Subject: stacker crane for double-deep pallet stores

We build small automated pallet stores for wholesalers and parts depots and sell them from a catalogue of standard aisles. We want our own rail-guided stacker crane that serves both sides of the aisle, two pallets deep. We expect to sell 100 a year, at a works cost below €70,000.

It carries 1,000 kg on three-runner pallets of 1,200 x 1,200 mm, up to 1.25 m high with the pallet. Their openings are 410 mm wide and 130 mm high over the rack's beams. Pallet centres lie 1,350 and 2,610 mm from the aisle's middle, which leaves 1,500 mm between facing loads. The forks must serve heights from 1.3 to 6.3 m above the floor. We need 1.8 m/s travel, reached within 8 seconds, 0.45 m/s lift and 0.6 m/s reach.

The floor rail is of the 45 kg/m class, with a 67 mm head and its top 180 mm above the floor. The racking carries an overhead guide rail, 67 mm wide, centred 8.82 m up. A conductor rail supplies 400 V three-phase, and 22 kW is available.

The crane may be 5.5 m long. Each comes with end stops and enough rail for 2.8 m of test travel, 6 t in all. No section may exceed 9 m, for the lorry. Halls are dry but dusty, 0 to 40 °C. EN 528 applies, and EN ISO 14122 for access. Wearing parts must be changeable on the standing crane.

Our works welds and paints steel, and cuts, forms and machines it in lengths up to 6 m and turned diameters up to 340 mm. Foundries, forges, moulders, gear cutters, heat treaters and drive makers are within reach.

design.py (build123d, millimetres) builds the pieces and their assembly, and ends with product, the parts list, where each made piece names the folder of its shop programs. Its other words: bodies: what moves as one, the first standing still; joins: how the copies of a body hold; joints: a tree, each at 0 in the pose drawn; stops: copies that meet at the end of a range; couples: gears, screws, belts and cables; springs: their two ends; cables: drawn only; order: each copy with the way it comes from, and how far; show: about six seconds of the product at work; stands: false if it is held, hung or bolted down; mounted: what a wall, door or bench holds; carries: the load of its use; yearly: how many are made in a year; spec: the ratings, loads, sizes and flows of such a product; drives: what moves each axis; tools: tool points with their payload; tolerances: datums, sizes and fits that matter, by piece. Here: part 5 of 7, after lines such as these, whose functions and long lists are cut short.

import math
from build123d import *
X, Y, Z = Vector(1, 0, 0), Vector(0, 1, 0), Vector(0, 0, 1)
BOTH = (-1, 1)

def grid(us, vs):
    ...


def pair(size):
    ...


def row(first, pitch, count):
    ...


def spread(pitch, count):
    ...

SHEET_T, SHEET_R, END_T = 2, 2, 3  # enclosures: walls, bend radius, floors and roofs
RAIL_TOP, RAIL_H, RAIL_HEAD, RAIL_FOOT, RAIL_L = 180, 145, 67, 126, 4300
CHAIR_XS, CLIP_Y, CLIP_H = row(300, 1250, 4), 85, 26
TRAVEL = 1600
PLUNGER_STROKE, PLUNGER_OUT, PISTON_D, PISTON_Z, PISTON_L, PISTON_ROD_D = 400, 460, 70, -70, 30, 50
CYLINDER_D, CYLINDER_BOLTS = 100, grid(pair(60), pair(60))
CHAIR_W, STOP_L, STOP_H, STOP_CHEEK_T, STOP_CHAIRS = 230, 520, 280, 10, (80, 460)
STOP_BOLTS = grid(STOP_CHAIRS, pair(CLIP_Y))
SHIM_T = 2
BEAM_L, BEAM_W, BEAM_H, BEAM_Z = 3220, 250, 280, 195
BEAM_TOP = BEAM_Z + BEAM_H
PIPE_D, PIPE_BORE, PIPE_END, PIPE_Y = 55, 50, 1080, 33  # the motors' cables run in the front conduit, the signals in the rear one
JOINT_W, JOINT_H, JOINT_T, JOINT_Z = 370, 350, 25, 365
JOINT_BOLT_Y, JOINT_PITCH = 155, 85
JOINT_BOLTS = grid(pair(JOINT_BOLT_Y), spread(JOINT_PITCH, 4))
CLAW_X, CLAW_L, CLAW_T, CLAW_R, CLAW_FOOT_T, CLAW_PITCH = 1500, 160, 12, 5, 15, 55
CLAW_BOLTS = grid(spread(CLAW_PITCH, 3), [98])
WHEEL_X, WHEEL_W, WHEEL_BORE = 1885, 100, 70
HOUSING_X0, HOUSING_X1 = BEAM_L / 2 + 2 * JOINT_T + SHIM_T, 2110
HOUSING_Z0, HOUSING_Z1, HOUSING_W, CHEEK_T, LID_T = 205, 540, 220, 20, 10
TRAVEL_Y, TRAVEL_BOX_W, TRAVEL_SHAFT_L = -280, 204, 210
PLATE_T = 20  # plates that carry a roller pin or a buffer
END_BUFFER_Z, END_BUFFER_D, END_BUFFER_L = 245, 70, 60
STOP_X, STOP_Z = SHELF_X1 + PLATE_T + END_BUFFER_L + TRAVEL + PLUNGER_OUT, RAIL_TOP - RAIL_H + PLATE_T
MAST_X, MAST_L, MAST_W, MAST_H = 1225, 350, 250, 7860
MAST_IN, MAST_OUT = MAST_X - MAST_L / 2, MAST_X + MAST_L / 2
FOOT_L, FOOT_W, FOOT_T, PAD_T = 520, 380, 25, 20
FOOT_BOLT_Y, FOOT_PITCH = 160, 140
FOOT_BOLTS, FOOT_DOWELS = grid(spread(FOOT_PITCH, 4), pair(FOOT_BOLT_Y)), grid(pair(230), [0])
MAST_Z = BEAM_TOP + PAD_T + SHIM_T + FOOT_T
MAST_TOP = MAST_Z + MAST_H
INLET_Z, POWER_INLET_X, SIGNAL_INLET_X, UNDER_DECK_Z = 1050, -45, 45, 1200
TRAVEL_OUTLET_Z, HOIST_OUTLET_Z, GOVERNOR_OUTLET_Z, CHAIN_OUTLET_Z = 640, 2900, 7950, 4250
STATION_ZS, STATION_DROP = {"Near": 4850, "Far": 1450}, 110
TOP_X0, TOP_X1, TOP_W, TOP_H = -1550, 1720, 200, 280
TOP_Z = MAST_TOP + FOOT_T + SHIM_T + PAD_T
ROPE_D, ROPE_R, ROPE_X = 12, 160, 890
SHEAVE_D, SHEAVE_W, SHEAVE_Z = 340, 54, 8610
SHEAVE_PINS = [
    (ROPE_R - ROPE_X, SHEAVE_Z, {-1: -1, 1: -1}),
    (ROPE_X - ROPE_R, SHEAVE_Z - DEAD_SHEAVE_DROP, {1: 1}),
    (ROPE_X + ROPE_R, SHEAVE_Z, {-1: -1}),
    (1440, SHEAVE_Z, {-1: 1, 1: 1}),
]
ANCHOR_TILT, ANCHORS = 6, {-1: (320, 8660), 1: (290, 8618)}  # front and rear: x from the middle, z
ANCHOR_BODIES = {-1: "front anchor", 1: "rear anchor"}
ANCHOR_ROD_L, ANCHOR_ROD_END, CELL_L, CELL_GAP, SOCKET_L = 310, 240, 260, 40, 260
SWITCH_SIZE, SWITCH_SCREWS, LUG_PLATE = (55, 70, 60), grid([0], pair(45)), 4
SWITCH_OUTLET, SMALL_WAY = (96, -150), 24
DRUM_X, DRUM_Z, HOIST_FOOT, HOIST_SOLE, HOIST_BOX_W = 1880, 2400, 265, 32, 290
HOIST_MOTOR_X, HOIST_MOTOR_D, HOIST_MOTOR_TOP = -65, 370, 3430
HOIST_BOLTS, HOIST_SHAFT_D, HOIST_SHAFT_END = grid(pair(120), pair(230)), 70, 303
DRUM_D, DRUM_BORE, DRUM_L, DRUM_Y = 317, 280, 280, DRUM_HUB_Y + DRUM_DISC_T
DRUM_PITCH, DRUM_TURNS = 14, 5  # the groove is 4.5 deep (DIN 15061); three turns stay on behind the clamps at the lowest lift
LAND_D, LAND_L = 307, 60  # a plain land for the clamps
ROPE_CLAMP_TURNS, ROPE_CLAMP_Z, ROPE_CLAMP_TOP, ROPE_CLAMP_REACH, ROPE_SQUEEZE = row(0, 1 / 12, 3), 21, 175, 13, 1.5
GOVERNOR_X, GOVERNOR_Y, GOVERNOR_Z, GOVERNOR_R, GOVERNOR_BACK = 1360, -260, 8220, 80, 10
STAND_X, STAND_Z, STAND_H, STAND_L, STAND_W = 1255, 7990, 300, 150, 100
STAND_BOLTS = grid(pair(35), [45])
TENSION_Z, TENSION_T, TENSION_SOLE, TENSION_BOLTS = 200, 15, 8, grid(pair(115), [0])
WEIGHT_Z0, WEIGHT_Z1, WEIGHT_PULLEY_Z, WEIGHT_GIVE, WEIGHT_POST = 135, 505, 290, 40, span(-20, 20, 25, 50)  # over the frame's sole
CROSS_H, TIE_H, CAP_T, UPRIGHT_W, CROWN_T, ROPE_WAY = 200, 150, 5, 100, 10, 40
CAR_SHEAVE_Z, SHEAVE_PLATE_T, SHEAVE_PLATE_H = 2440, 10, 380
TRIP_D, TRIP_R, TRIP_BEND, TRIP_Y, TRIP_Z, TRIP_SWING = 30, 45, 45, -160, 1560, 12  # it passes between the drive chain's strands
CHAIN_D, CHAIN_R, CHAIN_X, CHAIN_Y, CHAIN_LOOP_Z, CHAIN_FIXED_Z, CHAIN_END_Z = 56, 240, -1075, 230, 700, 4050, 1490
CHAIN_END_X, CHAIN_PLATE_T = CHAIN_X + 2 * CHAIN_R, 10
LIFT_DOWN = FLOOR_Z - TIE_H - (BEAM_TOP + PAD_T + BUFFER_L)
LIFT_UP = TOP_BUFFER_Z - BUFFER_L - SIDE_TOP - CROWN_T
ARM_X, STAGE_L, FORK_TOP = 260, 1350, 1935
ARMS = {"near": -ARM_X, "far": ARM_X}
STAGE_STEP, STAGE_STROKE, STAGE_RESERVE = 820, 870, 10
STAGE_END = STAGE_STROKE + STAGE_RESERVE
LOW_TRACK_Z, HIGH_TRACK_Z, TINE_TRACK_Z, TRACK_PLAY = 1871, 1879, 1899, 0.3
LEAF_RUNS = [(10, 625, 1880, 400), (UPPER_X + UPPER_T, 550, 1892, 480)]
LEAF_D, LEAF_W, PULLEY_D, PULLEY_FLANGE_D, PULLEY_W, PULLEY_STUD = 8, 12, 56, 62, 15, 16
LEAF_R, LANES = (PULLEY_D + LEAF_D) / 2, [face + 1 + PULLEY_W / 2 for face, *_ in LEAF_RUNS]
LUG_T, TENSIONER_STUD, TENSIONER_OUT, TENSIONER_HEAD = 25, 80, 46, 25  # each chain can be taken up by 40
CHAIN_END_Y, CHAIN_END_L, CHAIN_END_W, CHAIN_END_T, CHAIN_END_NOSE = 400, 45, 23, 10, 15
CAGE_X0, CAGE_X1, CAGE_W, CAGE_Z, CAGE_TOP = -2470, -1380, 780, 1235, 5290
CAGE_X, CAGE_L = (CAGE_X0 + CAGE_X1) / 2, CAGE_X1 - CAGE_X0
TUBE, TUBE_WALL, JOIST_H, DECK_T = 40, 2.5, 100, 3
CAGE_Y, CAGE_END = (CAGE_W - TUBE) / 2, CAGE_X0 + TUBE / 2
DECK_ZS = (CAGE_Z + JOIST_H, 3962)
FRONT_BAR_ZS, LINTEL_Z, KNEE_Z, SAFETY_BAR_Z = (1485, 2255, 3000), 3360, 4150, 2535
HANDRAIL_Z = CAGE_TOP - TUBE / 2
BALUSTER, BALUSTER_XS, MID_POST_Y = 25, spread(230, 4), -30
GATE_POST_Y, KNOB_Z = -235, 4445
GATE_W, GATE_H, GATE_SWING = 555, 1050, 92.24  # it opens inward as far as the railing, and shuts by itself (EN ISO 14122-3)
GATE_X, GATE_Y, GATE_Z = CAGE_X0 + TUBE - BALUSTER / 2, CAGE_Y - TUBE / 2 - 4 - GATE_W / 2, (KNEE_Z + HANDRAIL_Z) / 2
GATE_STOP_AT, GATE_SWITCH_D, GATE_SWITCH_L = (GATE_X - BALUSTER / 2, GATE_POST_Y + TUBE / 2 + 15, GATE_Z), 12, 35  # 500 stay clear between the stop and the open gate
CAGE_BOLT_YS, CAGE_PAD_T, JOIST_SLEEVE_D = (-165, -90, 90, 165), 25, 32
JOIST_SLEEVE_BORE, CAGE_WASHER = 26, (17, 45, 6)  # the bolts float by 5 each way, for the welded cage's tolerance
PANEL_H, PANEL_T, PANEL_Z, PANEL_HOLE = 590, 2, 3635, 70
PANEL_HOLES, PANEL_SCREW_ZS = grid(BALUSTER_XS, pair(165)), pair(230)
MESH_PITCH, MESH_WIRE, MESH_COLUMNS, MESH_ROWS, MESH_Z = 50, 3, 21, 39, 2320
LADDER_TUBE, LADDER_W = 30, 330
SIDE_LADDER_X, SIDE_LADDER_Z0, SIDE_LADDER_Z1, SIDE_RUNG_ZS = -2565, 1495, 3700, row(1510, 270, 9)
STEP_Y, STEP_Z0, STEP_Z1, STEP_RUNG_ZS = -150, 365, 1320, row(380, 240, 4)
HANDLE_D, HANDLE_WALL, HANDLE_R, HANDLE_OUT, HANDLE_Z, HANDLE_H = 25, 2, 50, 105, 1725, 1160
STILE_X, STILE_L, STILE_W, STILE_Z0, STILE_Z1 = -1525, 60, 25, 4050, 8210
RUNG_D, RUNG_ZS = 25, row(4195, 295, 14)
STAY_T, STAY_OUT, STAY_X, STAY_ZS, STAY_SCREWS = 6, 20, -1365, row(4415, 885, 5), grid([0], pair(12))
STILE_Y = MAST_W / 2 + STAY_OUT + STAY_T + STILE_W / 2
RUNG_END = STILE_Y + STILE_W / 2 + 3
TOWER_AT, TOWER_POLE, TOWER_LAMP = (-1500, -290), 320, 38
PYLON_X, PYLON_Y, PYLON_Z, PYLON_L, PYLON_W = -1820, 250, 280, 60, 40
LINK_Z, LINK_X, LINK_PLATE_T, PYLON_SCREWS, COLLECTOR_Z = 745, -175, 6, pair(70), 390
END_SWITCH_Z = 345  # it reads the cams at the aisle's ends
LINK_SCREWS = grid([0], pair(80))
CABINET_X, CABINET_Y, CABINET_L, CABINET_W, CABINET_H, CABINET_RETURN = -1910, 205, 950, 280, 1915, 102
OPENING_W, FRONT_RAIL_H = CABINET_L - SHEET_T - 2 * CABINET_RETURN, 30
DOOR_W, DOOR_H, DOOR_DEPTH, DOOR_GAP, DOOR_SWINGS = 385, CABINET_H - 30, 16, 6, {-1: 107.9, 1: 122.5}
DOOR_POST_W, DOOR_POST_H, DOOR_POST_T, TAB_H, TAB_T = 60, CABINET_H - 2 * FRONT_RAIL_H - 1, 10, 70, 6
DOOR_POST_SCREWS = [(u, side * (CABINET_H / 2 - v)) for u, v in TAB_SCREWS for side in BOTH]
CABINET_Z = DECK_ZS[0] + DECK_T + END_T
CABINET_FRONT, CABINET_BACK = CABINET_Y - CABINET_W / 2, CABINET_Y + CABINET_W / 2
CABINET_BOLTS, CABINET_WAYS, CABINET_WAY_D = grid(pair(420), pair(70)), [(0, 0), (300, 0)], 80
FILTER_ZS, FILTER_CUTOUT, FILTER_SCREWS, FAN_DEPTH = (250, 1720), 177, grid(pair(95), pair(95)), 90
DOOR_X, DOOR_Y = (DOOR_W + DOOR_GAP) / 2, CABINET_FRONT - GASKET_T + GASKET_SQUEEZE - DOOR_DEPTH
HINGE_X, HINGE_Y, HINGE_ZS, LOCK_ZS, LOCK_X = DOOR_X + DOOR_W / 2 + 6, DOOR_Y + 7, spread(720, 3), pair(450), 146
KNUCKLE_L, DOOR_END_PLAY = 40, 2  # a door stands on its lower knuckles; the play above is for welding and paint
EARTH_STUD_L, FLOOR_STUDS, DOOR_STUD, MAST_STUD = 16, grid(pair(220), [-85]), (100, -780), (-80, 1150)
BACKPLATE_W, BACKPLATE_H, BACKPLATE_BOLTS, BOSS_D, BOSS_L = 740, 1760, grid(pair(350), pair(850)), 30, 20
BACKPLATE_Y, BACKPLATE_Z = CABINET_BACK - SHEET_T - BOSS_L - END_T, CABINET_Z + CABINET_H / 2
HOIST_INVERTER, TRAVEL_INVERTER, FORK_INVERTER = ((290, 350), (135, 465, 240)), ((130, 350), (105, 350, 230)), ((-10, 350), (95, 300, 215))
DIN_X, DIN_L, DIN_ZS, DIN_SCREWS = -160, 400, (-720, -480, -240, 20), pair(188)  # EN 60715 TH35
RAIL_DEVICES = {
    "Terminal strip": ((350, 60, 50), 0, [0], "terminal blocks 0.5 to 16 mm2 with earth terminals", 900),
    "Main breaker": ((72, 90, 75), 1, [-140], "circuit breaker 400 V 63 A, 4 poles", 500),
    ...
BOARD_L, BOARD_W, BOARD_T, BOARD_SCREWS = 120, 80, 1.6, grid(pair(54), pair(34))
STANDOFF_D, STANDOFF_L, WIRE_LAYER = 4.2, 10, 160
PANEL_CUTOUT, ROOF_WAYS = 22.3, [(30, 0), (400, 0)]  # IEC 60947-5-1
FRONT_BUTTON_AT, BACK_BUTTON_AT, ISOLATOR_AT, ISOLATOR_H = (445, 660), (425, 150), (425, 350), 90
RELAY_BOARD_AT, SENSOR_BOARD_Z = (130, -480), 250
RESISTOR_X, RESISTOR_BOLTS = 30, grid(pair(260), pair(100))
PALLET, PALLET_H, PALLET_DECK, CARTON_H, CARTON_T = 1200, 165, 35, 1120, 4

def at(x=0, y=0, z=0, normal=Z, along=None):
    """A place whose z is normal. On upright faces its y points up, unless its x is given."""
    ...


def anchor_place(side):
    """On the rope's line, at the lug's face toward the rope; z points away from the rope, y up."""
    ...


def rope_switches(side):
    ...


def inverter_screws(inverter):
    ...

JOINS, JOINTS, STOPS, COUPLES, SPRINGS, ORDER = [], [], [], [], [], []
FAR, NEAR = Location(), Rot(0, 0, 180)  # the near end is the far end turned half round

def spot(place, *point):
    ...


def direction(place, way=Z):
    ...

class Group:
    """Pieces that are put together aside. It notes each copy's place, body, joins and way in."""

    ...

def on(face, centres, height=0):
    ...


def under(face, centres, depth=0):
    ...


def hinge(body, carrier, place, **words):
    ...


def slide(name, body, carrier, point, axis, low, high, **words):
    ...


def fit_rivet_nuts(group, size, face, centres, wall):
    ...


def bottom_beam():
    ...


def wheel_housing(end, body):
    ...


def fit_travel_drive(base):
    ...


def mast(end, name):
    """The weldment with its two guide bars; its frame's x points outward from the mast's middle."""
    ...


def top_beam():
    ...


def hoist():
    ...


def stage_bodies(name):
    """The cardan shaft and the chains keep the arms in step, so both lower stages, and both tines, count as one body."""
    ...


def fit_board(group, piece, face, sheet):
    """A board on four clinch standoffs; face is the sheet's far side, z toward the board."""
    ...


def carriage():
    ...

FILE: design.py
def cabinet():
    box = Group("cabinet", "frame")
    floor, plate = at(CABINET_X, CABINET_Y, CABINET_Z), at(CABINET_X, BACKPLATE_Y, BACKPLATE_Z, -Y)
    shell = box.put("Cabinet shell", floor)
    bottom = box.put("Cabinet floor", floor * Pos(0, 0, -END_T), way=-Z, weld=shell)
    roof = box.put("Cabinet roof", floor * Pos(0, 0, CABINET_H), weld=shell)
    box.put("Plate boss", *under(plate, BACKPLATE_BOLTS, END_T), way=-Y, weld=shell)
    for z, turn, deck in ((0, 0, bottom), (CABINET_H, 180, roof)):
        edge = at(CABINET_X, CABINET_FRONT + DOOR_POST_T, CABINET_Z + z, -Y) * Rot(0, 0, turn)
        box.put("Post tab", edge * Pos(0, 0, -TAB_T), weld=deck)
        box.put("Front rail", edge * Pos(0, FRONT_RAIL_H / 2), weld=deck + shell)
    box.put("Earth stud", *on(floor, FLOOR_STUDS), weld=bottom)
    doors, hinges = dict(zip(BOTH, ("Left door", "Right door"))), {}
    for k, (side, piece) in enumerate(doors.items(), 1):
        axis, body = at(CABINET_X + side * HINGE_X, HINGE_Y, BACKPLATE_Z, Z * side, -Y), piece.lower()
        hinges[side] = axis, box.put("Door hinge", *[Pos(0, 0, z) * axis for z in HINGE_ZS], way=-Y, weld=shell)
        hinge(body, "frame", axis, range=[0, DOOR_SWINGS[side]], after={f"{body} lock {n}": 90 for n in (1, 2)})
        STOPS.append({"joint": body, "at": 0, "between": [f"{piece}-1", f"Door gasket-{k}"]})
        STOPS.append({"joint": body, "at": DOOR_SWINGS[side], "between": [f"{piece}-1", "Half bar-2" if side < 0 else "Near lower mast-1"]})
    front, back = (floor * at(0, side * CABINET_W / 2, 0, Y * side) for side in BOTH)
    for wall, centre in ((front, FRONT_BUTTON_AT), (back, BACK_BUTTON_AT)):
        box.put("Stop button", wall * Pos(*centre))
        box.put("Panel nut", *under(wall, [centre], SHEET_T), way=[direction(wall, -Z * 45), direction(wall, -X * 200), -Y * 400])
    box.put("Isolator", back * Pos(*ISOLATOR_AT), way=[-Y * 40, X * 200, -Y * 300])
    box.put("Isolator handle", back * Pos(*ISOLATOR_AT))
    fit_rivet_nuts(box, 6, floor * at(z=-END_T, normal=-Z), CABINET_BOLTS, bottom)
    fit_rivet_nuts(box, 6, floor * Pos(RESISTOR_X, 0, CABINET_H + END_T), RESISTOR_BOLTS, roof)
    box.put(f"Grommet {CABINET_WAY_D}", *on(floor, CABINET_WAYS), press=bottom)
    box.put(f"Grommet {SMALL_WAY}", *on(floor, ROOF_WAYS, CABINET_H + END_T), press=roof)

    panel = Group("mounting plate", "frame", plate)
    sheet = panel.put("Mounting plate", Pos(0, 0, -END_T))
    fit_board(panel, "Brake relay board", Pos(*RELAY_BOARD_AT, -END_T), sheet)
    for piece, inverter in (("Hoist inverter", HOIST_INVERTER), ("Travel inverter", TRAVEL_INVERTER), ("Fork inverter", FORK_INVERTER)):
        fit_rivet_nuts(panel, 6, FAR, inverter_screws(inverter), sheet)
        panel.put(piece, Pos(*inverter[0]))
        panel.put("Cap screw M6x16", *on(FAR, inverter_screws(inverter), LUG_PLATE))
    fit_rivet_nuts(panel, 4, Pos(DIN_X, 0), grid(DIN_SCREWS, DIN_ZS), sheet)
    rails = panel.put("DIN rail", *on(FAR, grid([DIN_X], DIN_ZS)))
    panel.put("Cap screw M4x10", *on(Pos(DIN_X, 0), grid(DIN_SCREWS, DIN_ZS), 1))
    for piece, (_, level, spots, _, _) in RAIL_DEVICES.items():
        panel.put(piece, *on(Pos(DIN_X, DIN_ZS[level]), grid(spots, [0])), snap=[rails[level]])
    box.add(panel, -Y)
    box.put("Bolt M8x16", *on(plate, BACKPLATE_BOLTS))
    for piece, z in zip(("Filter fan", "Exhaust filter"), FILTER_ZS):
        face = floor * at(CABINET_L / 2, 0, z, X)
        fit_rivet_nuts(box, 4, face, FILTER_SCREWS, shell)
        box.put(piece, face)
        box.put("Cap screw M4x12", *on(face, FILTER_SCREWS, LUG_PLATE))

    post = at(CABINET_X, CABINET_FRONT + DOOR_POST_T, BACKPLATE_Z, -Y)
    box.put("Door post", post)
    box.put("Cap screw M6x16", *on(post, DOOR_POST_SCREWS, DOOR_POST_T))
    for side, piece in doors.items():
        box.put("Door gasket", at(CABINET_X + side * DOOR_X, CABINET_FRONT, BACKPLATE_Z, -Y), glue=shell)
        face = at(CABINET_X + side * DOOR_X, DOOR_Y, BACKPLATE_Z, -Y)
        leaf, fittings = Group(piece.lower(), piece.lower(), face), grid([-side * LOCK_X], LOCK_ZS)
        sheet, (axis, halves) = leaf.put(piece, FAR), hinges[side]
        leaf.put("Door hinge leaf", *[face.inverse() * Pos(0, 0, z - DOOR_END_PLAY / 2) * axis for z in HINGE_ZS], way=X * side, weld=sheet)
        leaf.put("Earth stud", *under(FAR, [(side * DOOR_STUD[0], DOOR_STUD[1])], SHEET_T), weld=sheet)
        leaf.put("Door lock", *on(FAR, fittings))
        leaf.put("Panel nut", *under(FAR, fittings, SHEET_T))
        for k, cam in enumerate(on(face, fittings[:2]), 1):
            body = f"{leaf.body} lock {k}"
            tongue = box.put("Lock cam", cam * Rot(0, 0, 90 + 90 * side), way=[X * side * 30, -Y * 100], body=body)
            hinge(body, leaf.body, cam * Pos(0, 0, -25), holds_by=[*tongue, tongue[0].replace("Lock cam", "Door lock")])
        box.add(leaf, -Y)
        for z, half in zip(HINGE_ZS, halves):
            box.put("Door hinge pin", Pos(axis.position + Z * z), travel=110, press=[half])
    return box


def fit_gate(frame, hinge_post, stop_post):
    axis, leaves = at(CAGE_X0 + TUBE + 6, GATE_Y + GATE_W / 2 + 2, GATE_Z, Z, -Y), []
    for z in pair(GATE_H / 3):
        leaves.append(frame.copy("Gate hinge leaf", axis * Pos(0, 0, z), "gate"))
        frame.step([frame.copy("Gate hinge", axis * Pos(0, 0, z), weld=hinge_post), leaves[-1]], X, 100)
    gate, edge = Group("gate", "gate", Pos(GATE_X, GATE_Y, GATE_Z)), (GATE_W - BALUSTER) / 2
    sill = gate.put("Gate rail", at(z=(BALUSTER - GATE_H) / 2, normal=Y))
    stile = gate.put("Gate stile", Pos(0, -edge), weld=sill)
    bars = gate.put("Gate bar", Pos(0, -edge / 3), Pos(0, edge / 3), weld=sill) + gate.put("Gate bar", Pos(0, edge), weld=sill + leaves)
    gate.put("Gate rail", at(z=(GATE_H - BALUSTER) / 2, normal=Y), way=Z, weld=stile + bars)
    knob = at(-BALUSTER / 2, -edge, KNOB_Z - GATE_Z, -X)
    fit_rivet_nuts(gate, 6, knob, [(0, 0)], stile)
    gate.put("Gate knob", knob)
    frame.add(gate, -X)
    face = at(*GATE_STOP_AT, -X)
    stop = frame.put("Gate stop", face, weld=stop_post)
    frame.put("Gate switch", face * Pos(0, 0, 1))
    frame.put("Switch nut", face * Pos(0, 0, STAY_T))
    hinge("gate", "frame", axis, range=[0, GATE_SWING])
    STOPS.append({"joint": "gate", "at": 0, "between": stile + stop})
    STOPS.append({"joint": "gate", "at": GATE_SWING, "between": [*sill, "Baluster-6"]})


def cage():
    frame = Group("cage", "frame")
    joist_z, top_z = CAGE_Z + JOIST_H / 2, DECK_ZS[1] - TUBE / 2
    sides = {}
    for side in BOTH:
        wall = Group("front wall" if side < 0 else "rear wall", "frame", Pos(CAGE_X, side * CAGE_Y))
        joist = wall.put("Long joist", at(z=joist_z, normal=X))
        posts = [wall.put("Cage post", at(end * (CAGE_L - TUBE) / 2, 0, CAGE_Z, Z, X * side), way=X * end, weld=joist)[0] for end in BOTH]
        levels = (top_z, KNEE_Z, HANDRAIL_Z, LINTEL_Z, *(FRONT_BAR_ZS if side < 0 else ()))
        bars = wall.put("Long bar", *[at(z=z, normal=X) for z in levels], way=Y, weld=posts)
        wall.put("Baluster", *[at(x, 0, KNEE_Z + TUBE / 2) for x in BALUSTER_XS], way=Y, weld=bars[1:3])
        sides[side] = wall, joist, posts, bars
    joists, corners, upper = ([sides[side][k][0] for side in BOTH] for k in (1, 2, 3))
    frame.add(sides[1][0], Y)
    sill = frame.put("Cross joist", at(CAGE_END, 0, joist_z, -Y), weld=corners)
    bearer = frame.put("Cross joist", at(PYLON_X, 0, joist_z, -Y), weld=joists)
    for z, members in zip(DECK_ZS, (joists, upper)):
        joist = frame.put("Mast joist", at(-MAST_OUT - CAGE_PAD_T - TUBE / 2, 0, z - JOIST_H / 2, -Y), weld=members)
        frame.put("Joist sleeve", *[at(-MAST_OUT - CAGE_PAD_T - TUBE, y, z - JOIST_H / 2, X) for y in CAGE_BOLT_YS], weld=joist)
    lintel, head, knee, handrail = frame.put("Cross bar", *[at(CAGE_END, 0, z, -Y) for z in (LINTEL_Z, top_z, KNEE_Z, HANDRAIL_Z)], weld=corners)
    upper += frame.put("Cross bar", at(PYLON_X, 0, top_z, -Y), weld=upper[:])
    frame.put("Deck", at(CAGE_X, 0, DECK_ZS[0]), way=-Y, travel=800, weld=joists + sill + bearer)
    deck = frame.put("Deck", at(CAGE_X, 0, DECK_ZS[1]), way=-Y, travel=800, weld=[*upper, head])
    frame.add(sides[-1][0], -Y)

    mullion = frame.put("Mullion", at(CAGE_END, MID_POST_Y, LINTEL_Z + TUBE / 2), way=-X, weld=[lintel, head])
    frame.put("Railing foot", at(CAGE_END, MID_POST_Y, DECK_ZS[1] + DECK_T), way=-X, weld=[*deck, knee])
    gate_post = frame.put("Railing post", at(CAGE_END, GATE_POST_Y, KNEE_Z + TUBE / 2), way=-X, weld=[knee, handrail])
    fit_gate(frame, corners[1:], gate_post)
    for side, post in zip(BOTH, corners):
        foot = Pos(CAGE_END, side * CAGE_Y, DECK_ZS[1] + DECK_T)
        frame.put("Railing gusset", foot * at(TUBE / 2, CAP_T / 2, 0, -Y), way=Y * side, weld=[*deck, post])
        frame.put("Railing gusset", foot * Rot(0, 0, -90 * side) * at(TUBE / 2, CAP_T / 2, 0, -Y), way=-X, weld=[*deck, post])
        frame.put("Side toe board", at(CAGE_X, side * (CAGE_W - DECK_T) / 2 + DECK_T / 2, DECK_ZS[1] + DECK_T, -Y), way=Y * side, weld=deck)
    frame.put("End toe board", *[at(x, 0, DECK_ZS[1] + DECK_T, X) for x in (CAGE_X0 + TUBE + 1, CAGE_X1 - TUBE - 1 - DECK_T)], weld=deck)
    top_rung = SIDE_LADDER_Z1 - LADDER_TUBE / 2
    transom = frame.put("Half bar", at(CAGE_END, MID_POST_Y + TUBE / 2, top_rung, Y), way=-X, weld=mullion + corners[1:])
    frame.put("Half bar", at(CAGE_END, TUBE / 2 - CAGE_Y, SAFETY_BAR_Z, Y), way=-X, weld=corners[:1])
    frame.put("Grab handle", at(CAGE_X0, -CAGE_Y, HANDLE_Z, Y), way=-X, weld=corners[:1])
    stiles = []
    for y, holds in ((CAGE_Y, [(top_rung, corners[1]), (SIDE_RUNG_ZS[0], corners[1])]), (CAGE_Y - LADDER_W, [(top_rung, transom[0]), (LINTEL_Z, lintel)])):
        stubs = [frame.put("Ladder stub", at(CAGE_X0, y, z, -X), weld=[member])[0] for z, member in holds]
        stiles += frame.put("Side stile", at(SIDE_LADDER_X, y, SIDE_LADDER_Z0), way=-X, weld=stubs)
    frame.put("Square rung", *[at(SIDE_LADDER_X, CAGE_Y - LADDER_W / 2, z, Y) for z in SIDE_RUNG_ZS], way=-X, weld=stiles)
    step_x = CAGE_X0 - LADDER_TUBE / 2
    stiles = frame.put("Step stile", *[at(step_x, STEP_Y + y, STEP_Z0) for y in pair(LADDER_W / 2)], way=-X, weld=sill)
    frame.put("Square rung", *[at(step_x, STEP_Y, z, Y) for z in STEP_RUNG_ZS], way=-X, weld=stiles)
    pylon = frame.put("Pylon", at(PYLON_X, PYLON_Y, PYLON_Z), way=-Z, weld=bearer)
    frame.put("Mesh panel", at(CAGE_X, -CAGE_W / 2, MESH_Z, -Y), weld=sides[-1][2] + sides[-1][3][4:])

    link, collector = at(PYLON_X, PYLON_Y - PYLON_W / 2, LINK_Z, -Y), at(PYLON_X, PYLON_Y + PYLON_W / 2, COLLECTOR_Z, Y)
    for piece, face in (("Link plate", link), ("Current collector", collector)):
        fit_rivet_nuts(frame, 8, face, grid([0], PYLON_SCREWS), pylon)
        frame.put(piece, face)
        frame.put("Bolt M8x20", *on(face, grid([0], PYLON_SCREWS), LINK_PLATE_T))
    switch = link * Pos(0, END_SWITCH_Z - LINK_Z)
    fit_rivet_nuts(frame, 6, switch, SWITCH_SCREWS, pylon)
    frame.put("Limit switch", switch)
    frame.put("Cap screw M6x16", *on(switch, SWITCH_SCREWS, LUG_PLATE))
    for side, (_, _, posts, _) in sides.items():
        for x, post in zip(pair((CAGE_L - TUBE) / 2), posts):
            fit_rivet_nuts(frame, 6, at(CAGE_X + x, side * CAGE_W / 2, PANEL_Z, Y * side), grid([0], PANEL_SCREW_ZS), [post])
    frame.put("Data link", link * Pos(LINK_X, 0, LINK_PLATE_T))
    frame.put("Cap screw M6x12", *on(link * Pos(LINK_X, 0), LINK_SCREWS, LINK_PLATE_T + LUG_PLATE))
    tower = at(*TOWER_AT, DECK_ZS[1] + DECK_T)
    fit_rivet_nuts(frame, 6, tower, [(0, 0)], deck)
    lamps = zip(("Green lamp", "Amber lamp", "Red lamp"), row(TOWER_POLE, TOWER_LAMP, 3))
    frame.step([frame.copy("Tower pole", tower), *(frame.copy(piece, tower * Pos(0, 0, z)) for piece, z in lamps)], Z)
    return frame


def fit_cabinet(site):
    site.add(cabinet(), Y)
    floor = at(CABINET_X, CABINET_Y, CABINET_Z)
    site.put("Cap screw M6x16", *under(floor, CABINET_BOLTS, END_T + DECK_T))
    roof = floor * Pos(RESISTOR_X, 0, CABINET_H + END_T)
    site.put("Braking resistor", roof, way=[Z * 126, Y * 500])
    site.put("Cap screw M6x16", *on(roof, RESISTOR_BOLTS, LUG_PLATE))
    for side in BOTH:
        face = at(CAGE_X, side * CAGE_W / 2, PANEL_Z, Y * side)
        site.put("Sign panel", face)
        site.put("Cap screw M6x16", *on(face, grid(pair((CAGE_L - TUBE) / 2), PANEL_SCREW_ZS), PANEL_T))


def mast_ladder():
    ladder = Group("mast ladder", "frame")
    stiles = ladder.put("Mast stile", at(STILE_X, STILE_Y, STILE_Z0))
    rungs = ladder.put("Mast rung", *[at(STILE_X, 0, z, -Y) for z in RUNG_ZS], weld=stiles)
    stiles += ladder.put("Mast stile", at(STILE_X, -STILE_Y, STILE_Z0), way=-Y, weld=rungs)
    for side, stile in zip((1, -1), stiles):
        stays = ladder.put("Ladder stay", *[at(STAY_X, side * (MAST_W / 2 + STAY_OUT + STAY_T / 2) + STAY_T / 2, z, -Y) for z in STAY_ZS], way=X, weld=[stile])
        for z, stay in zip(STAY_ZS, stays):
            ladder.put("Stay spacer", at(STAY_X, side * (MAST_W + STAY_OUT) / 2 + STAY_OUT / 2, z, -Y), way=X, weld=[stay])
    for side, stile in zip((1, -1), stiles):
        ladder.put("Stile cap", at(STILE_X, side * STILE_Y, STILE_Z0, -Z), at(STILE_X, side * STILE_Y, STILE_Z1), press=[stile])
    for z, rung in zip(RUNG_ZS, rungs):
        ladder.put("Rung plug", *[at(STILE_X, side * RUNG_END, z, Y * side) for side in BOTH], press=[rung])
    return ladder


def fit_end_stop(site, end, body):
    sole, face = at(STOP_X, 0, STOP_Z), at(STOP_X, 0, END_BUFFER_Z, -X)
    stand = Group(f"{body} stand", "track", end)
    plates = stand.put("Stop sole", sole * Pos(0, 0, -PLATE_T))
    plates += stand.put("Stop plate", face * Pos(0, 0, -PLATE_T), weld=plates)
    for side in BOTH:
        stand.put("Stop cheek", sole * at(0, side * (CHAIR_W + STOP_CHEEK_T) / 2 + STOP_CHEEK_T / 2, 0, -Y), way=Y * side, weld=plates)
    unit = [stand.copy("End stop", face), stand.copy("End stop plunger", face, body)]
    stand.step(unit, -X, 650)
    stand.put("Bolt M16x40", *on(face, CYLINDER_BOLTS, PLATE_T))
    site.put("Rail chair", *on(end * Pos(STOP_X, 0), grid(STOP_CHAIRS, [0])), body="track")
    site.add(stand, Z)
    site.put("Bolt M16x40", *on(end * sole, STOP_BOLTS), body="track")
    slide(body, body, "track", spot(end * face, 0, 0, 0), direction(end, X), 0, PLUNGER_STROKE)
    STOPS.extend({"joint": body, "at": stroke, "between": unit} for stroke in (0, PLUNGER_STROKE))


def erect_mast(site, end, name, way):
    site.add(mast(end, name), way)
    for side in (FAR, NEAR):
        foot = end * at(MAST_X, 0, MAST_Z) * side
        site.put("Bolt M20x70", *on(foot, FOOT_BOLTS[1::2]))
        site.put("Mast shim", foot * Pos(0, FOOT_BOLT_Y, -FOOT_T - SHIM_T), way=direction(foot, Y))
        site.put("Nut M20", *under(foot, FOOT_BOLTS[1::2], MAST_Z - BEAM_TOP))


def erect():
    slide("travel", "frame", "track", (0, 0, RAIL_TOP), X, -TRAVEL, TRAVEL)
    slide("lift", "carriage", "frame", (0, 0, CAR_SHEAVE_Z), Z, -LIFT_DOWN, LIFT_UP)
    stroke = (Y, STAGE_STEP - STAGE_END, STAGE_STEP + STAGE_END)
    slide("forks", "lower stages", "carriage", (-ARM_X, -STAGE_STEP / 2, LOW_TRACK_Z), *stroke)
    # The leaf chains move each stage as far along its carrier as that moves along its own.
    for name, x in ARMS.items():
        body = stage_bodies(name)[2]
        slide(body, body, "lower stages", (x, -1.5 * STAGE_STEP, HIGH_TRACK_Z), *stroke)
        COUPLES.append({"follows": body, "drive": "forks", "ratio": 1, "cable": True})
    slide("tines", "tines", "near upper stage", (-ARM_X, -2.5 * STAGE_STEP, TINE_TRACK_Z), *stroke)
    COUPLES.append({"follows": "tines", "drive": "near upper stage", "ratio": 1, "cable": True})

    site = Group("site", "frame")
    for end in (FAR, NEAR):
        chairs = on(end, grid(CHAIR_XS, [0]))
        site.put("Rail chair", *chairs, body="track")
        rail = site.put("Floor rail", end * at(z=RAIL_TOP), body="track")
        site.put("Rail clip", *[chair * side * at(z=RAIL_TOP - RAIL_H) for chair, side in grid(chairs, (FAR, NEAR))], body="track", clamp=rail)
        site.put("Bolt M16x60", *on(end, grid(CHAIR_XS, pair(CLIP_Y)), RAIL_TOP - RAIL_H + CLIP_H), body="track")
        fit_end_stop(site, end, "far buffer" if end is FAR else "near buffer")

    base = bottom_beam()
    for end, wheel in ((FAR, "drive wheel"), (NEAR, "idler wheel")):
        base.add(wheel_housing(end, wheel), direction(end, X))
        joint = end * at(HOUSING_X0, 0, JOINT_Z, X)
        for side in BOTH:
            base.put("Bolt M20x80", *on(joint, [(y, z) for y, z in JOINT_BOLTS if y * side > 0]), way=[direction(end, X * 90), direction(end, Y * side * 200)])
            base.put("Joint shim", end * at(BEAM_L / 2 + JOINT_T, side * JOINT_BOLT_Y, JOINT_Z, X, -Z * side), way=direction(end, Y * side))
        base.put("Nut M20", *under(joint, JOINT_BOLTS, 2 * JOINT_T + SHIM_T))
    fit_travel_drive(base)
    site.add(base, Z)
    for k, (side, x) in enumerate(grid((FAR, NEAR), pair(CLAW_X)), 1):
        claws = Group(f"claws {k}", "frame", side * at(x, 0, BEAM_Z - CLAW_FOOT_T))
        foot = claws.put("Claw foot", FAR)
        claws.put("Claw", *[at(u - CLAW_T / 2, 0, 0, X) for u in spread(CLAW_PITCH, 2)], way=-Z, weld=foot)
        site.add(claws, direction(side, Y))
        site.put("Bolt M12x30", *under(claws.frame, CLAW_BOLTS))

    # The carriage is brought to the far mast, and the near mast to the carriage; each mast is plumbed on its shims before its nuts are tightened.
    lifting = carriage()
    erect_mast(site, FAR, "Far", Z)
    site.add(lifting, -X)
    erect_mast(site, NEAR, "Near", [Z * 150, -X * 300])
    site.add(top_beam(), Z)
    for x, side in grid(pair(MAST_X), (FAR, NEAR)):
        site.put("Mast shim", Pos(x, 0) * side * at(0, FOOT_BOLT_Y, MAST_TOP + FOOT_T), way=direction(side, Y))
        site.put("Bolt M20x55", *under(at(x, 0, MAST_TOP) * side, FOOT_BOLTS[1::2]))
    site.add(hoist(), X)
    site.put("Bolt M20x55", *on(at(DRUM_X - HOIST_FOOT, 0, DRUM_Z, X), HOIST_BOLTS, HOIST_SOLE))

    stand_y, wheel = -MAST_W / 2 - STAND_W, at(GOVERNOR_X, GOVERNOR_Y, GOVERNOR_Z, -Y)
    site.step([site.copy("Governor", at(GOVERNOR_X, stand_y, GOVERNOR_Z, -Y)), site.copy("Governor wheel", wheel, "governor")], -Y)
    site.put("Bolt M12x25", *on(at(STAND_X, stand_y, STAND_Z, -Y), STAND_BOLTS, GOVERNOR_BACK))
    hinge("governor", "frame", wheel)
    sole = at(GOVERNOR_X, GOVERNOR_Y, TENSION_Z + TENSION_T)
    pulley = sole * at(z=WEIGHT_PULLEY_Z, normal=-Y)
    unit = [site.copy("Tension frame", sole), site.copy("Tension weight", sole, "tension weight")]
    site.step([*unit, site.copy("Tension pulley", pulley, "tension pulley")], -Y)
    site.put("Bolt M12x20", *on(sole, TENSION_BOLTS, TENSION_SOLE))
    slide("tension weight", "tension weight", "frame", pulley.position, Z, *pair(WEIGHT_GIVE), holds_by="load")
    STOPS.extend({"joint": "tension weight", "at": end, "between": unit} for end in pair(WEIGHT_GIVE))
    hinge("tension pulley", "tension weight", pulley)

    site.add(cage(), -X)
    for z, way in zip(DECK_ZS, ([-X * 75, -Z * 200, -Y * 800], [-X * 75, -Z * 600, Y * 800])):
        pad = at(-MAST_OUT - CAGE_PAD_T, 0, z - JOIST_H / 2, -X)
        site.put("Cage washer", *on(pad, grid(CAGE_BOLT_YS, [0]), TUBE), way=way)
        site.put("Bolt M16x70", *on(pad, grid(CAGE_BOLT_YS, [0]), TUBE + CAGE_WASHER[2]), way=way)
    fit_cabinet(site)
    site.add(mast_ladder(), [-X * 450, Z * 5000])
    site.put("Cap screw M6x35", *[screw for side, z in grid(BOTH, STAY_ZS) for screw in on(at(STAY_X, side * MAST_W / 2, z, Y * side), STAY_SCREWS, STAY_OUT + STAY_T)])
    pallet = site.put("Pallet", at(0, -3 * STAGE_STEP, FORK_TOP), body="tines", rests=["Tine-1", "Tine-2"])
    site.put("Carton", at(0, -3 * STAGE_STEP, FORK_TOP + PALLET_DECK), body="tines", rests=pallet)
    ORDER.extend(site.steps)


erect()

# ======================================================================== Ropes, chains and cables
def cable(diameter, *route, finish="black rubber"):
    """Straight runs with an arc at each corner. In the route, a body's name or a bend radius holds for the points after it."""
    corners, radius = [], 4 * diameter
    for item in route:
        if isinstance(item, str):
            body = item
        elif isinstance(item, (int, float)):
            radius = item
        else:
            corners.append((body, Vector(item), radius))
    legs = [b[1] - a[1] for a, b in zip(corners, corners[1:])]
    stations = [(*corners[0][:2], legs[0])]
    for k, ((body, corner, radius), before, after) in enumerate(zip(corners[1:], legs, legs[1:])):
        room = min(before.length / (2 if k else 1), after.length / (2 if k < len(legs) - 2 else 1))
        back = min(radius * math.tan(math.radians(before.get_angle(after) / 2)), room)
        stations += [(body, corner - before.normalized() * back, before), (body, corner + after.normalized() * back, after)]
    stations.append((*corners[-1][:2], legs[-1]))
    return {"d": diameter, "finish": finish, "through": listed(s for s, then in zip(stations, [*stations[1:], None]) if not then or (s[1] - then[1]).length > 0.5)}


def listed(stations):
    return [[body, [round(c, 2) for c in point], [round(c, 4) for c in Vector(way).normalized()]] for body, point, way in stations]


def beside(route, offset):
    return [item if isinstance(item, (str, int)) else Vector(item) + Vector(offset) for item in route]


def hoist_rope(side):
    """From its clamps round the front (-1) or rear (1) drum, over the top beam, under one carriage sheave and up to its anchor."""
    drum = Pos(DRUM_X, 0, DRUM_Z) * at(normal=Y * side, along=X)
    groove, slope = DRUM_Y + LAND_L - DRUM_PITCH, DRUM_PITCH / (2 * math.pi * ROPE_R)
    # Turns, radius, place along the drum and slope
    coils = [(turns, (LAND_D + ROPE_D) / 2, DRUM_Y + ROPE_CLAMP_Z + ROPE_CLAMP_REACH, 0) for turns in (-0.06, *ROPE_CLAMP_TURNS, 0.2)]
    coils.append((0.35, ROPE_R, groove, 4 * slope))
    coils += [(turns, ROPE_R, groove + turns * DRUM_PITCH, slope) for turns in row(0.5, 0.25, 4 * DRUM_TURNS - 2)]
    wound = [(drum * Rot(0, 0, -side * 360 * turns) * Pos(r, 0, z), slope) for turns, r, z, slope in coils]
    y, x, over, under = side * ROPE_R, -side * ROPE_X, SHEAVE_Z + ROPE_R, CAR_SHEAVE_Z - ROPE_R
    socket = spot(anchor_place(-side), 0, 0, -CELL_GAP - CELL_L - SOCKET_L)
    leave = Vector(DRUM_X + ROPE_R, side * (groove + DRUM_TURNS * DRUM_PITCH), DRUM_Z)
    lean = (DRUM_X - SHEAVE_PINS[-1][0]) / (SHEAVE_Z - DRUM_Z)
    rope = cable(ROPE_D, ROPE_R, "frame", leave, (SHEAVE_PINS[-1][0] + ROPE_R * (1 - lean), y, over), (x, y, over), "carriage", (x, y, under), (x, -y, under),
                 "frame", (x, -y, socket.Z + abs(x - socket.X) * math.tan(math.radians(ANCHOR_TILT))), ANCHOR_BODIES[-side], socket, finish="steel")
    rope["through"][:0] = listed(("drums", place.position, direction(place, (0, -side, slope))) for place, slope in wound)
    return rope


def governor_rope():
    """Both ends are clamped to the trip shaft's crank; their thimbles are left out."""
    (inner, outer), y = (GOVERNOR_X + r for r in pair(GOVERNOR_R)), GOVERNOR_Y
    over, under = GOVERNOR_Z + GOVERNOR_R, TENSION_Z + TENSION_T + WEIGHT_PULLEY_Z - GOVERNOR_R
    return cable(6, GOVERNOR_R, "trip", (inner, y, TRIP_Z + TRIP_D / 2), "frame", (inner, y, over), (outer, y, over),
                 "tension weight", (outer, y, under), (inner, y, under), "trip", (inner, y, TRIP_Z - TRIP_D / 2), finish="steel")


def leaf_chains():
    """Each runs from one stage round a roller of the next to the stage after that."""
    for (name, arm), side in grid(ARMS.items(), BOTH):
        for k, (_, pulley_y, z, lug_y) in enumerate(LEAF_RUNS):
            x, low, high = arm + side * LANES[k], z - LEAF_R, z + LEAF_R
            reaches = (lug_y - TENSIONER_OUT - TENSIONER_HEAD, -pulley_y - LEAF_R, CHAIN_END_Y - CHAIN_END_NOSE)
            start, turn, end = (side * y - stage * STAGE_STEP for stage, y in enumerate(reaches, k))
            first, second, third = stage_bodies(name)[k:k + 3]
            yield cable(LEAF_D, LEAF_R, first, (x, start, low), second, (x, turn, low), (x, turn, high), third, (x, end, high), finish="blackened steel")


PANEL = at(CABINET_X, BACKPLATE_Y, BACKPLATE_Z, -Y)


def terminal(piece, end, across=0, copy=0):
    """A terminal in the top (1) or bottom (-1) of a device in the cabinet, and the point to which its wire runs straight."""
    if piece in RAIL_DEVICES:
        (_, height, _), level, places = RAIL_DEVICES[piece][:3]
        u, v = DIN_X + places[copy], DIN_ZS[level]
    else:
        (u, v), (_, height, _) = piece
    return [Vector(u + across, v + end * (height / 2 + out), 24) for out in (0, 52)]


def board_plug(u, v):
    return [Vector(RELAY_BOARD_AT[0] + u, RELAY_BOARD_AT[1] + v, STANDOFF_L - END_T + BOARD_T)]


def to_layer(start):
    """From a terminal out to the layer, before the switchgear, in which the wires cross the cabinet."""
    return [spot(PANEL, *point) for point in (*start, (start[-1].X, start[-1].Y, WIRE_LAYER))]


def wire(diameter, start, end):
    return cable(diameter, "frame", *to_layer(start), *to_layer(end)[::-1])


def leaving(start, way, offset):
    """From a terminal down through one of the two ways in the cabinet's floor."""
    x, y = CABINET_X + CABINET_WAYS[way][0] + offset[0], CABINET_Y + offset[1]
    return ["frame", *to_layer(start), (x, y, CABINET_Z + 90)]


def cabinet_wiring():
    u, v = -ISOLATOR_AT[0], ISOLATOR_AT[1] - CABINET_H / 2
    supply, load = ([Vector(u, v + end * (ISOLATOR_H / 2 + out), 24) for out in (0, 52)] for end in BOTH)
    yield wire(8, terminal("Terminal strip", 1, -60), supply)
    yield wire(8, load, terminal("Main breaker", -1))
    yield wire(8, terminal("Main breaker", 1, 10), terminal("Contactor", 1))
    yield wire(8, terminal("Contactor", -1), terminal("Contactor", -1, copy=1))
    yield wire(6, terminal("Main breaker", 1, -25), terminal("Control breaker", 1))
    yield wire(5, terminal("Control breaker", -1), terminal("Power supply", -1, 20))
    yield wire(6, terminal("Power supply", 1), terminal("Fuse module", 1))
    yield wire(4, terminal("Fuse module", -1, -14), terminal("Terminal strip", 1, -150))
    yield wire(4, terminal("Fuse module", -1), terminal("PLC", 1, -80))
    yield wire(4, terminal("Fuse module", -1, 14), terminal("Safety relay", 1, -14))
    yield wire(8, terminal("PLC", -1), terminal("Terminal strip", 1, 60))
    yield wire(6, terminal("Safety relay", -1), terminal("Terminal strip", 1, 140))
    yield wire(4, terminal("Safety relay", -1, 14), board_plug(-52, 0))
    for k in range(2):
        yield wire(3, terminal("Safety relay", -1, -16 + 7 * k), terminal("Contactor", 1, 22, k))
    breakers = ("Travel breaker", "Drive breaker", "Fork breaker")
    for k, (inverter, breaker, u) in enumerate(zip((TRAVEL_INVERTER, HOIST_INVERTER, FORK_INVERTER), breakers, spread(32, 3))):
        yield wire(6, terminal("Contactor", 1, -18 + 12 * k, 1), terminal(breaker, 1))
        yield wire(6, terminal(breaker, -1), terminal(inverter, -1, -40))
        yield wire(3, terminal("Safety relay", 1, 7 * k), terminal(inverter, -1, -32))
        yield wire(5, terminal("PLC", 1, 30 + 20 * k), terminal(inverter, -1, -25))
        yield wire(3, terminal(inverter, -1, -18), board_plug(u, 30))
        yield wire(4, board_plug(u, -30), terminal(inverter, -1, -8))
    for side, (u, v) in zip(BOTH, (FRONT_BUTTON_AT, BACK_BUTTON_AT)):
        button = Vector(CABINET_X - side * u, CABINET_Y + side * (CABINET_W / 2 - 30), CABINET_Z + v)
        yield cable(5, "frame", *to_layer(terminal("Safety relay", -side, 7 * side)), (button.X, BACKPLATE_Y - WIRE_LAYER, button.Z), button)
    for side, body, (u, v) in zip(BOTH, ("left door", "right door"), FLOOR_STUDS):
        stud = Vector(CABINET_X + u, CABINET_Y + v, CABINET_Z + EARTH_STUD_L)
        leaf = Vector(CABINET_X + side * (DOOR_X + DOOR_STUD[0]), DOOR_Y + SHEET_T + EARTH_STUD_L, BACKPLATE_Z + DOOR_STUD[1])
        yield cable(5, "frame", *to_layer(terminal("Terminal strip", -1, side * 10 - 150)), stud + Z * 60, stud, finish="green plastic")
        yield cable(4, "frame", stud, stud + Z * 350, body, leaf + Vector(0, 40, 190), leaf + Y * 40, leaf, finish="green plastic")
    way, stud = (CABINET_X + CABINET_WAYS[1][0] + 26, CABINET_Y), Vector(-MAST_OUT - EARTH_STUD_L, -MAST_STUD[0], MAST_STUD[1])
    yield cable(6, "frame", *to_layer(terminal("Terminal strip", -1, -120)), (*way, CABINET_Z + 75), (*way, stud.Z), stud - X * 40, stud, finish="green plastic")
    roof = CABINET_Z + CABINET_H + END_T
    for inverter, (u, _), end in ((TRAVEL_INVERTER, ROOF_WAYS[0], []), (HOIST_INVERTER, ROOF_WAYS[1], [(CABINET_X + RESISTOR_X + 245, CABINET_Y, roof + 110)])):
        start = [spot(PANEL, *point) for point in terminal(inverter, 1)]
        yield cable(8, "frame", *start, (CABINET_X + u, CABINET_Y, roof - 120), (CABINET_X + u, CABINET_Y, roof + (110 if end else 90)), *end)
    x, y, z = CABINET_X + ROOF_WAYS[1][0], CABINET_Y - 7, DECK_ZS[1] - 30
    yield cable(5, "frame", *to_layer(terminal("PLC", 1, 90)), (x + 20, BACKPLATE_Y - WIRE_LAYER, BACKPLATE_Z), (x + 20, y, roof - 250), (x, y, roof - 100),
                (x, y, z), (*TOWER_AT, z), (*TOWER_AT, DECK_ZS[1] + DECK_T - 14))
    fan = Vector(CABINET_X + CABINET_L / 2 - FAN_DEPTH, CABINET_Y - 75, CABINET_Z + FILTER_ZS[0] + 75)
    yield cable(4, "frame", *to_layer(terminal("Terminal strip", 1, 165)), fan - X * 40, fan)


def pylon_cables():
    rear, link = PYLON_Y + PYLON_W / 2 + 20, (PYLON_X - 25, PYLON_Y - PYLON_W / 2 - LINK_PLATE_T - 12)
    start = spot(PANEL, *terminal("Terminal strip", -1, 160)[0])
    way = Vector(CABINET_X, CABINET_Y + 12, CABINET_Z)
    yield cable(22, "frame", start, start - Z * 50, way + Z * 50, way - Z * 100, (way.X, rear, UNDER_DECK_Z - 120), (PYLON_X, rear, UNDER_DECK_Z - 300), (PYLON_X, rear, COLLECTOR_Z + 55))
    yield cable(7, *leaving(terminal("PLC", -1, -80), 0, (-10, -20)), (CABINET_X - 10, CABINET_Y - 20, CAGE_Z), (*link, UNDER_DECK_Z - 40), (*link, LINK_Z),
                (PYLON_X + LINK_X + 60, link[1], LINK_Z))
    lane = (PYLON_X + 55, link[1])
    yield cable(5, *leaving(terminal("Terminal strip", -1, 100), 0, (10, -20)), (CABINET_X + 10, CABINET_Y - 20, CAGE_Z - 20), (*lane, UNDER_DECK_Z - 60),
                (*lane, END_SWITCH_Z), (PYLON_X + SWITCH_SIZE[0] / 2, lane[1], END_SWITCH_Z))


def into_near_mast(inlet, z):
    """From the cabinet's second way, under the deck and through an inlet in the mast's back, then along the mast to z."""
    way, x = CABINET_X + CABINET_WAYS[1][0], inlet - MAST_X
    inside = [(x, 0, INLET_Z), (-MAST_X, 0, INLET_Z + math.copysign(300, z - INLET_Z)), (-MAST_X, 0, z)]
    return [(way, CABINET_Y, UNDER_DECK_Z), (x, CABINET_Y, UNDER_DECK_Z), (x, CABINET_Y, INLET_Z), *inside]


def through_bottom_beam(conduit, offset):
    """Down the near mast, through the front (-1) or rear (1) conduit and up into the far mast's foot."""
    level, across = BEAM_Z + BEAM_H / 2, (offset[0], offset[1] / 2, offset[2] or offset[1])
    run = [(-MAST_X, MAST_Z + 150), (-MAST_X, level), (MAST_X, level), (MAST_X, MAST_Z - 20)]
    return [*beside(into_near_mast(POWER_INLET_X, level)[:-1], offset), *beside([(x, conduit * (PIPE_Y - 6), z) for x, z in run], across)]


def to_station(end, name):
    """From inside a mast to the stop button on its back."""
    x, y, z = end * MAST_X, MAST_W / 2 + SWITCH_SIZE[2] / 2, STATION_ZS[name]
    return [(x, 30, z - STATION_DROP), (x, y, z - STATION_DROP), (x, y, z - SWITCH_SIZE[1] / 2)]


def motor_cables():
    """To each motor on the far mast a cable with power, earth and brake cores, and one for the encoder; then the far mast's switches."""
    lid, box = HOUSING_Z1 + 12, spot(Pos(WHEEL_X, TRAVEL_Y) * Rot(0, 0, -20), 195, 0, 0)
    travel = [(MAST_X, 0, TRAVEL_OUTLET_Z), (MAST_OUT + 90, 0, TRAVEL_OUTLET_Z), (BEAM_L / 2 - 30, 0, lid), (box.X, 0, lid), (box.X, box.Y, lid)]
    hoist = [(MAST_X, 0, HOIST_OUTLET_Z), (MAST_OUT + 110, 0, HOIST_OUTLET_Z), (MAST_OUT + 170, 240, 3010)]
    for inverter, route, offsets, diameters in ((TRAVEL_INVERTER, travel, ((12, 12, 0), (4, 3, 17)), (15, 7)), (HOIST_INVERTER, hoist, ((-11, -11, 0), (4, -6, -17)), (19, 7))):
        for conduit, offset, diameter, across in zip(BOTH, offsets, diameters, (15, 38)):
            points = through_bottom_beam(conduit, offset) + beside(route, offset)
            last = points[-1]
            end = (last.X, last.Y, 800) if route is travel else (DRUM_X + HOIST_MOTOR_X - HOIST_MOTOR_D / 4, last.Y, last.Z)
            yield cable(diameter, *from_inverter(inverter, across, offset), *points, end)
    front, switch = -MAST_W / 2 - 25, (GOVERNOR_X - 140, GOVERNOR_Y + 5)
    governor = [(x, y, GOVERNOR_OUTLET_Z) for x, y in ((MAST_X, 0), (MAST_OUT + 30, 0), (MAST_OUT + 30, front), (switch[0], front), switch)]
    x, y, high, low = MAST_OUT + 115, GOVERNOR_Y + 35, TRAVEL_OUTLET_Z - 12, TENSION_Z + TENSION_T + 60
    tension = [(MAST_X, -10, high), (x - 60, -10, high), (x, y, high), (x, y, low), (GOVERNOR_X + 70, y, low)]
    routes = ([*governor, (*switch, GOVERNOR_Z - 150)], tension, to_station(1, "Far"))
    for route, across, offset in zip(routes, row(120, 10, 3), ((-6, 6, 17), (-12, 12, -14), (14, -8, -12))):
        yield cable(5, *leaving(terminal("Terminal strip", -1, across), 1, offset), *through_bottom_beam(1, offset), *route)


def platform_cables():
    """To the platform's stop button, and to the gate's switch."""
    offset = (0, -15, -15)
    yield cable(5, *leaving(terminal("Terminal strip", -1, 50), 1, (-24, 0)), *beside(into_near_mast(SIGNAL_INLET_X, CHAIN_FIXED_Z), offset), *to_station(-1, "Near"))
    switch, way, z = Vector(GATE_STOP_AT) - X * (GATE_SWITCH_L + 1), (CABINET_X + ROOF_WAYS[1][0], CABINET_Y + 7), DECK_ZS[1] - TUBE - 10
    roof, post = CABINET_Z + CABINET_H, (CAGE_X0 - 5, GATE_POST_Y + TUBE / 2 + 5)
    yield cable(4, "frame", *to_layer(terminal("Safety relay", 1, 20)), (way[0] + 30, BACKPLATE_Y - WIRE_LAYER, BACKPLATE_Z), (way[0] + 30, way[1], roof - 250),
                (*way, roof - 100), (*way, z), (CAGE_X, post[1], z), (*post, z), (*post, GATE_Z - 150), switch - X * 25, switch)


def from_inverter(inverter, across, offset):
    start = spot(PANEL, *(terminal(inverter, -1, across)[0] + Z * 90))
    return ["frame", start, start - Z * 150, (CABINET_X + CABINET_WAYS[1][0] + offset[0], CABINET_Y + offset[1], CABINET_Z + 500)]


def top_beam_cables():
    """To each anchor's two overload switches and its load cell, which also tells a slack rope."""
    level, lanes = TOP_Z + 72, iter(row(-15, 6, 6))
    for side in BOTH:
        (x, z), face = ANCHORS[side], side * (TOP_W / 2 + 30)
        outlet = Vector(-side * (x + SWITCH_OUTLET[0]), 0, z + SWITCH_OUTLET[1])
        cell = spot(anchor_place(side), 0, -33, -CELL_GAP - CELL_L / 2)
        switches = [spot(switch, -end * SWITCH_SIZE[0] / 2, 0, 30) for switch, end in zip(rope_switches(side), BOTH)]
        for k, shift in enumerate((side * 6, -side * 6, 0)):
            lane, out = next(lanes), outlet + X * shift
            start = leaving(terminal("Terminal strip", -1, 2 * lane), 1, (lane, 24))
            mast = beside(into_near_mast(SIGNAL_INLET_X, level), (lane, 24, 0))
            if k < 2:
                end = [(out.X, face, out.Z), (out.X, face, switches[k].Z), switches[k]]
            else:
                end = [(out.X, cell.Y, out.Z), ANCHOR_BODIES[side], (cell.X, cell.Y, out.Z), cell]
            yield cable(5, *start, *mast, (out.X, -side * 24, level), (out.X, side * 60, out.Z), *end)


CHAIN_LINE = ["frame", (CHAIN_X, CHAIN_Y, CHAIN_FIXED_Z + CHAIN_PLATE_T), CHAIN_R, (CHAIN_X, CHAIN_Y, CHAIN_LOOP_Z),
              (CHAIN_END_X, CHAIN_Y, CHAIN_LOOP_Z), "carriage", (CHAIN_END_X, CHAIN_Y, CHAIN_END_Z + CHAIN_PLATE_T)]
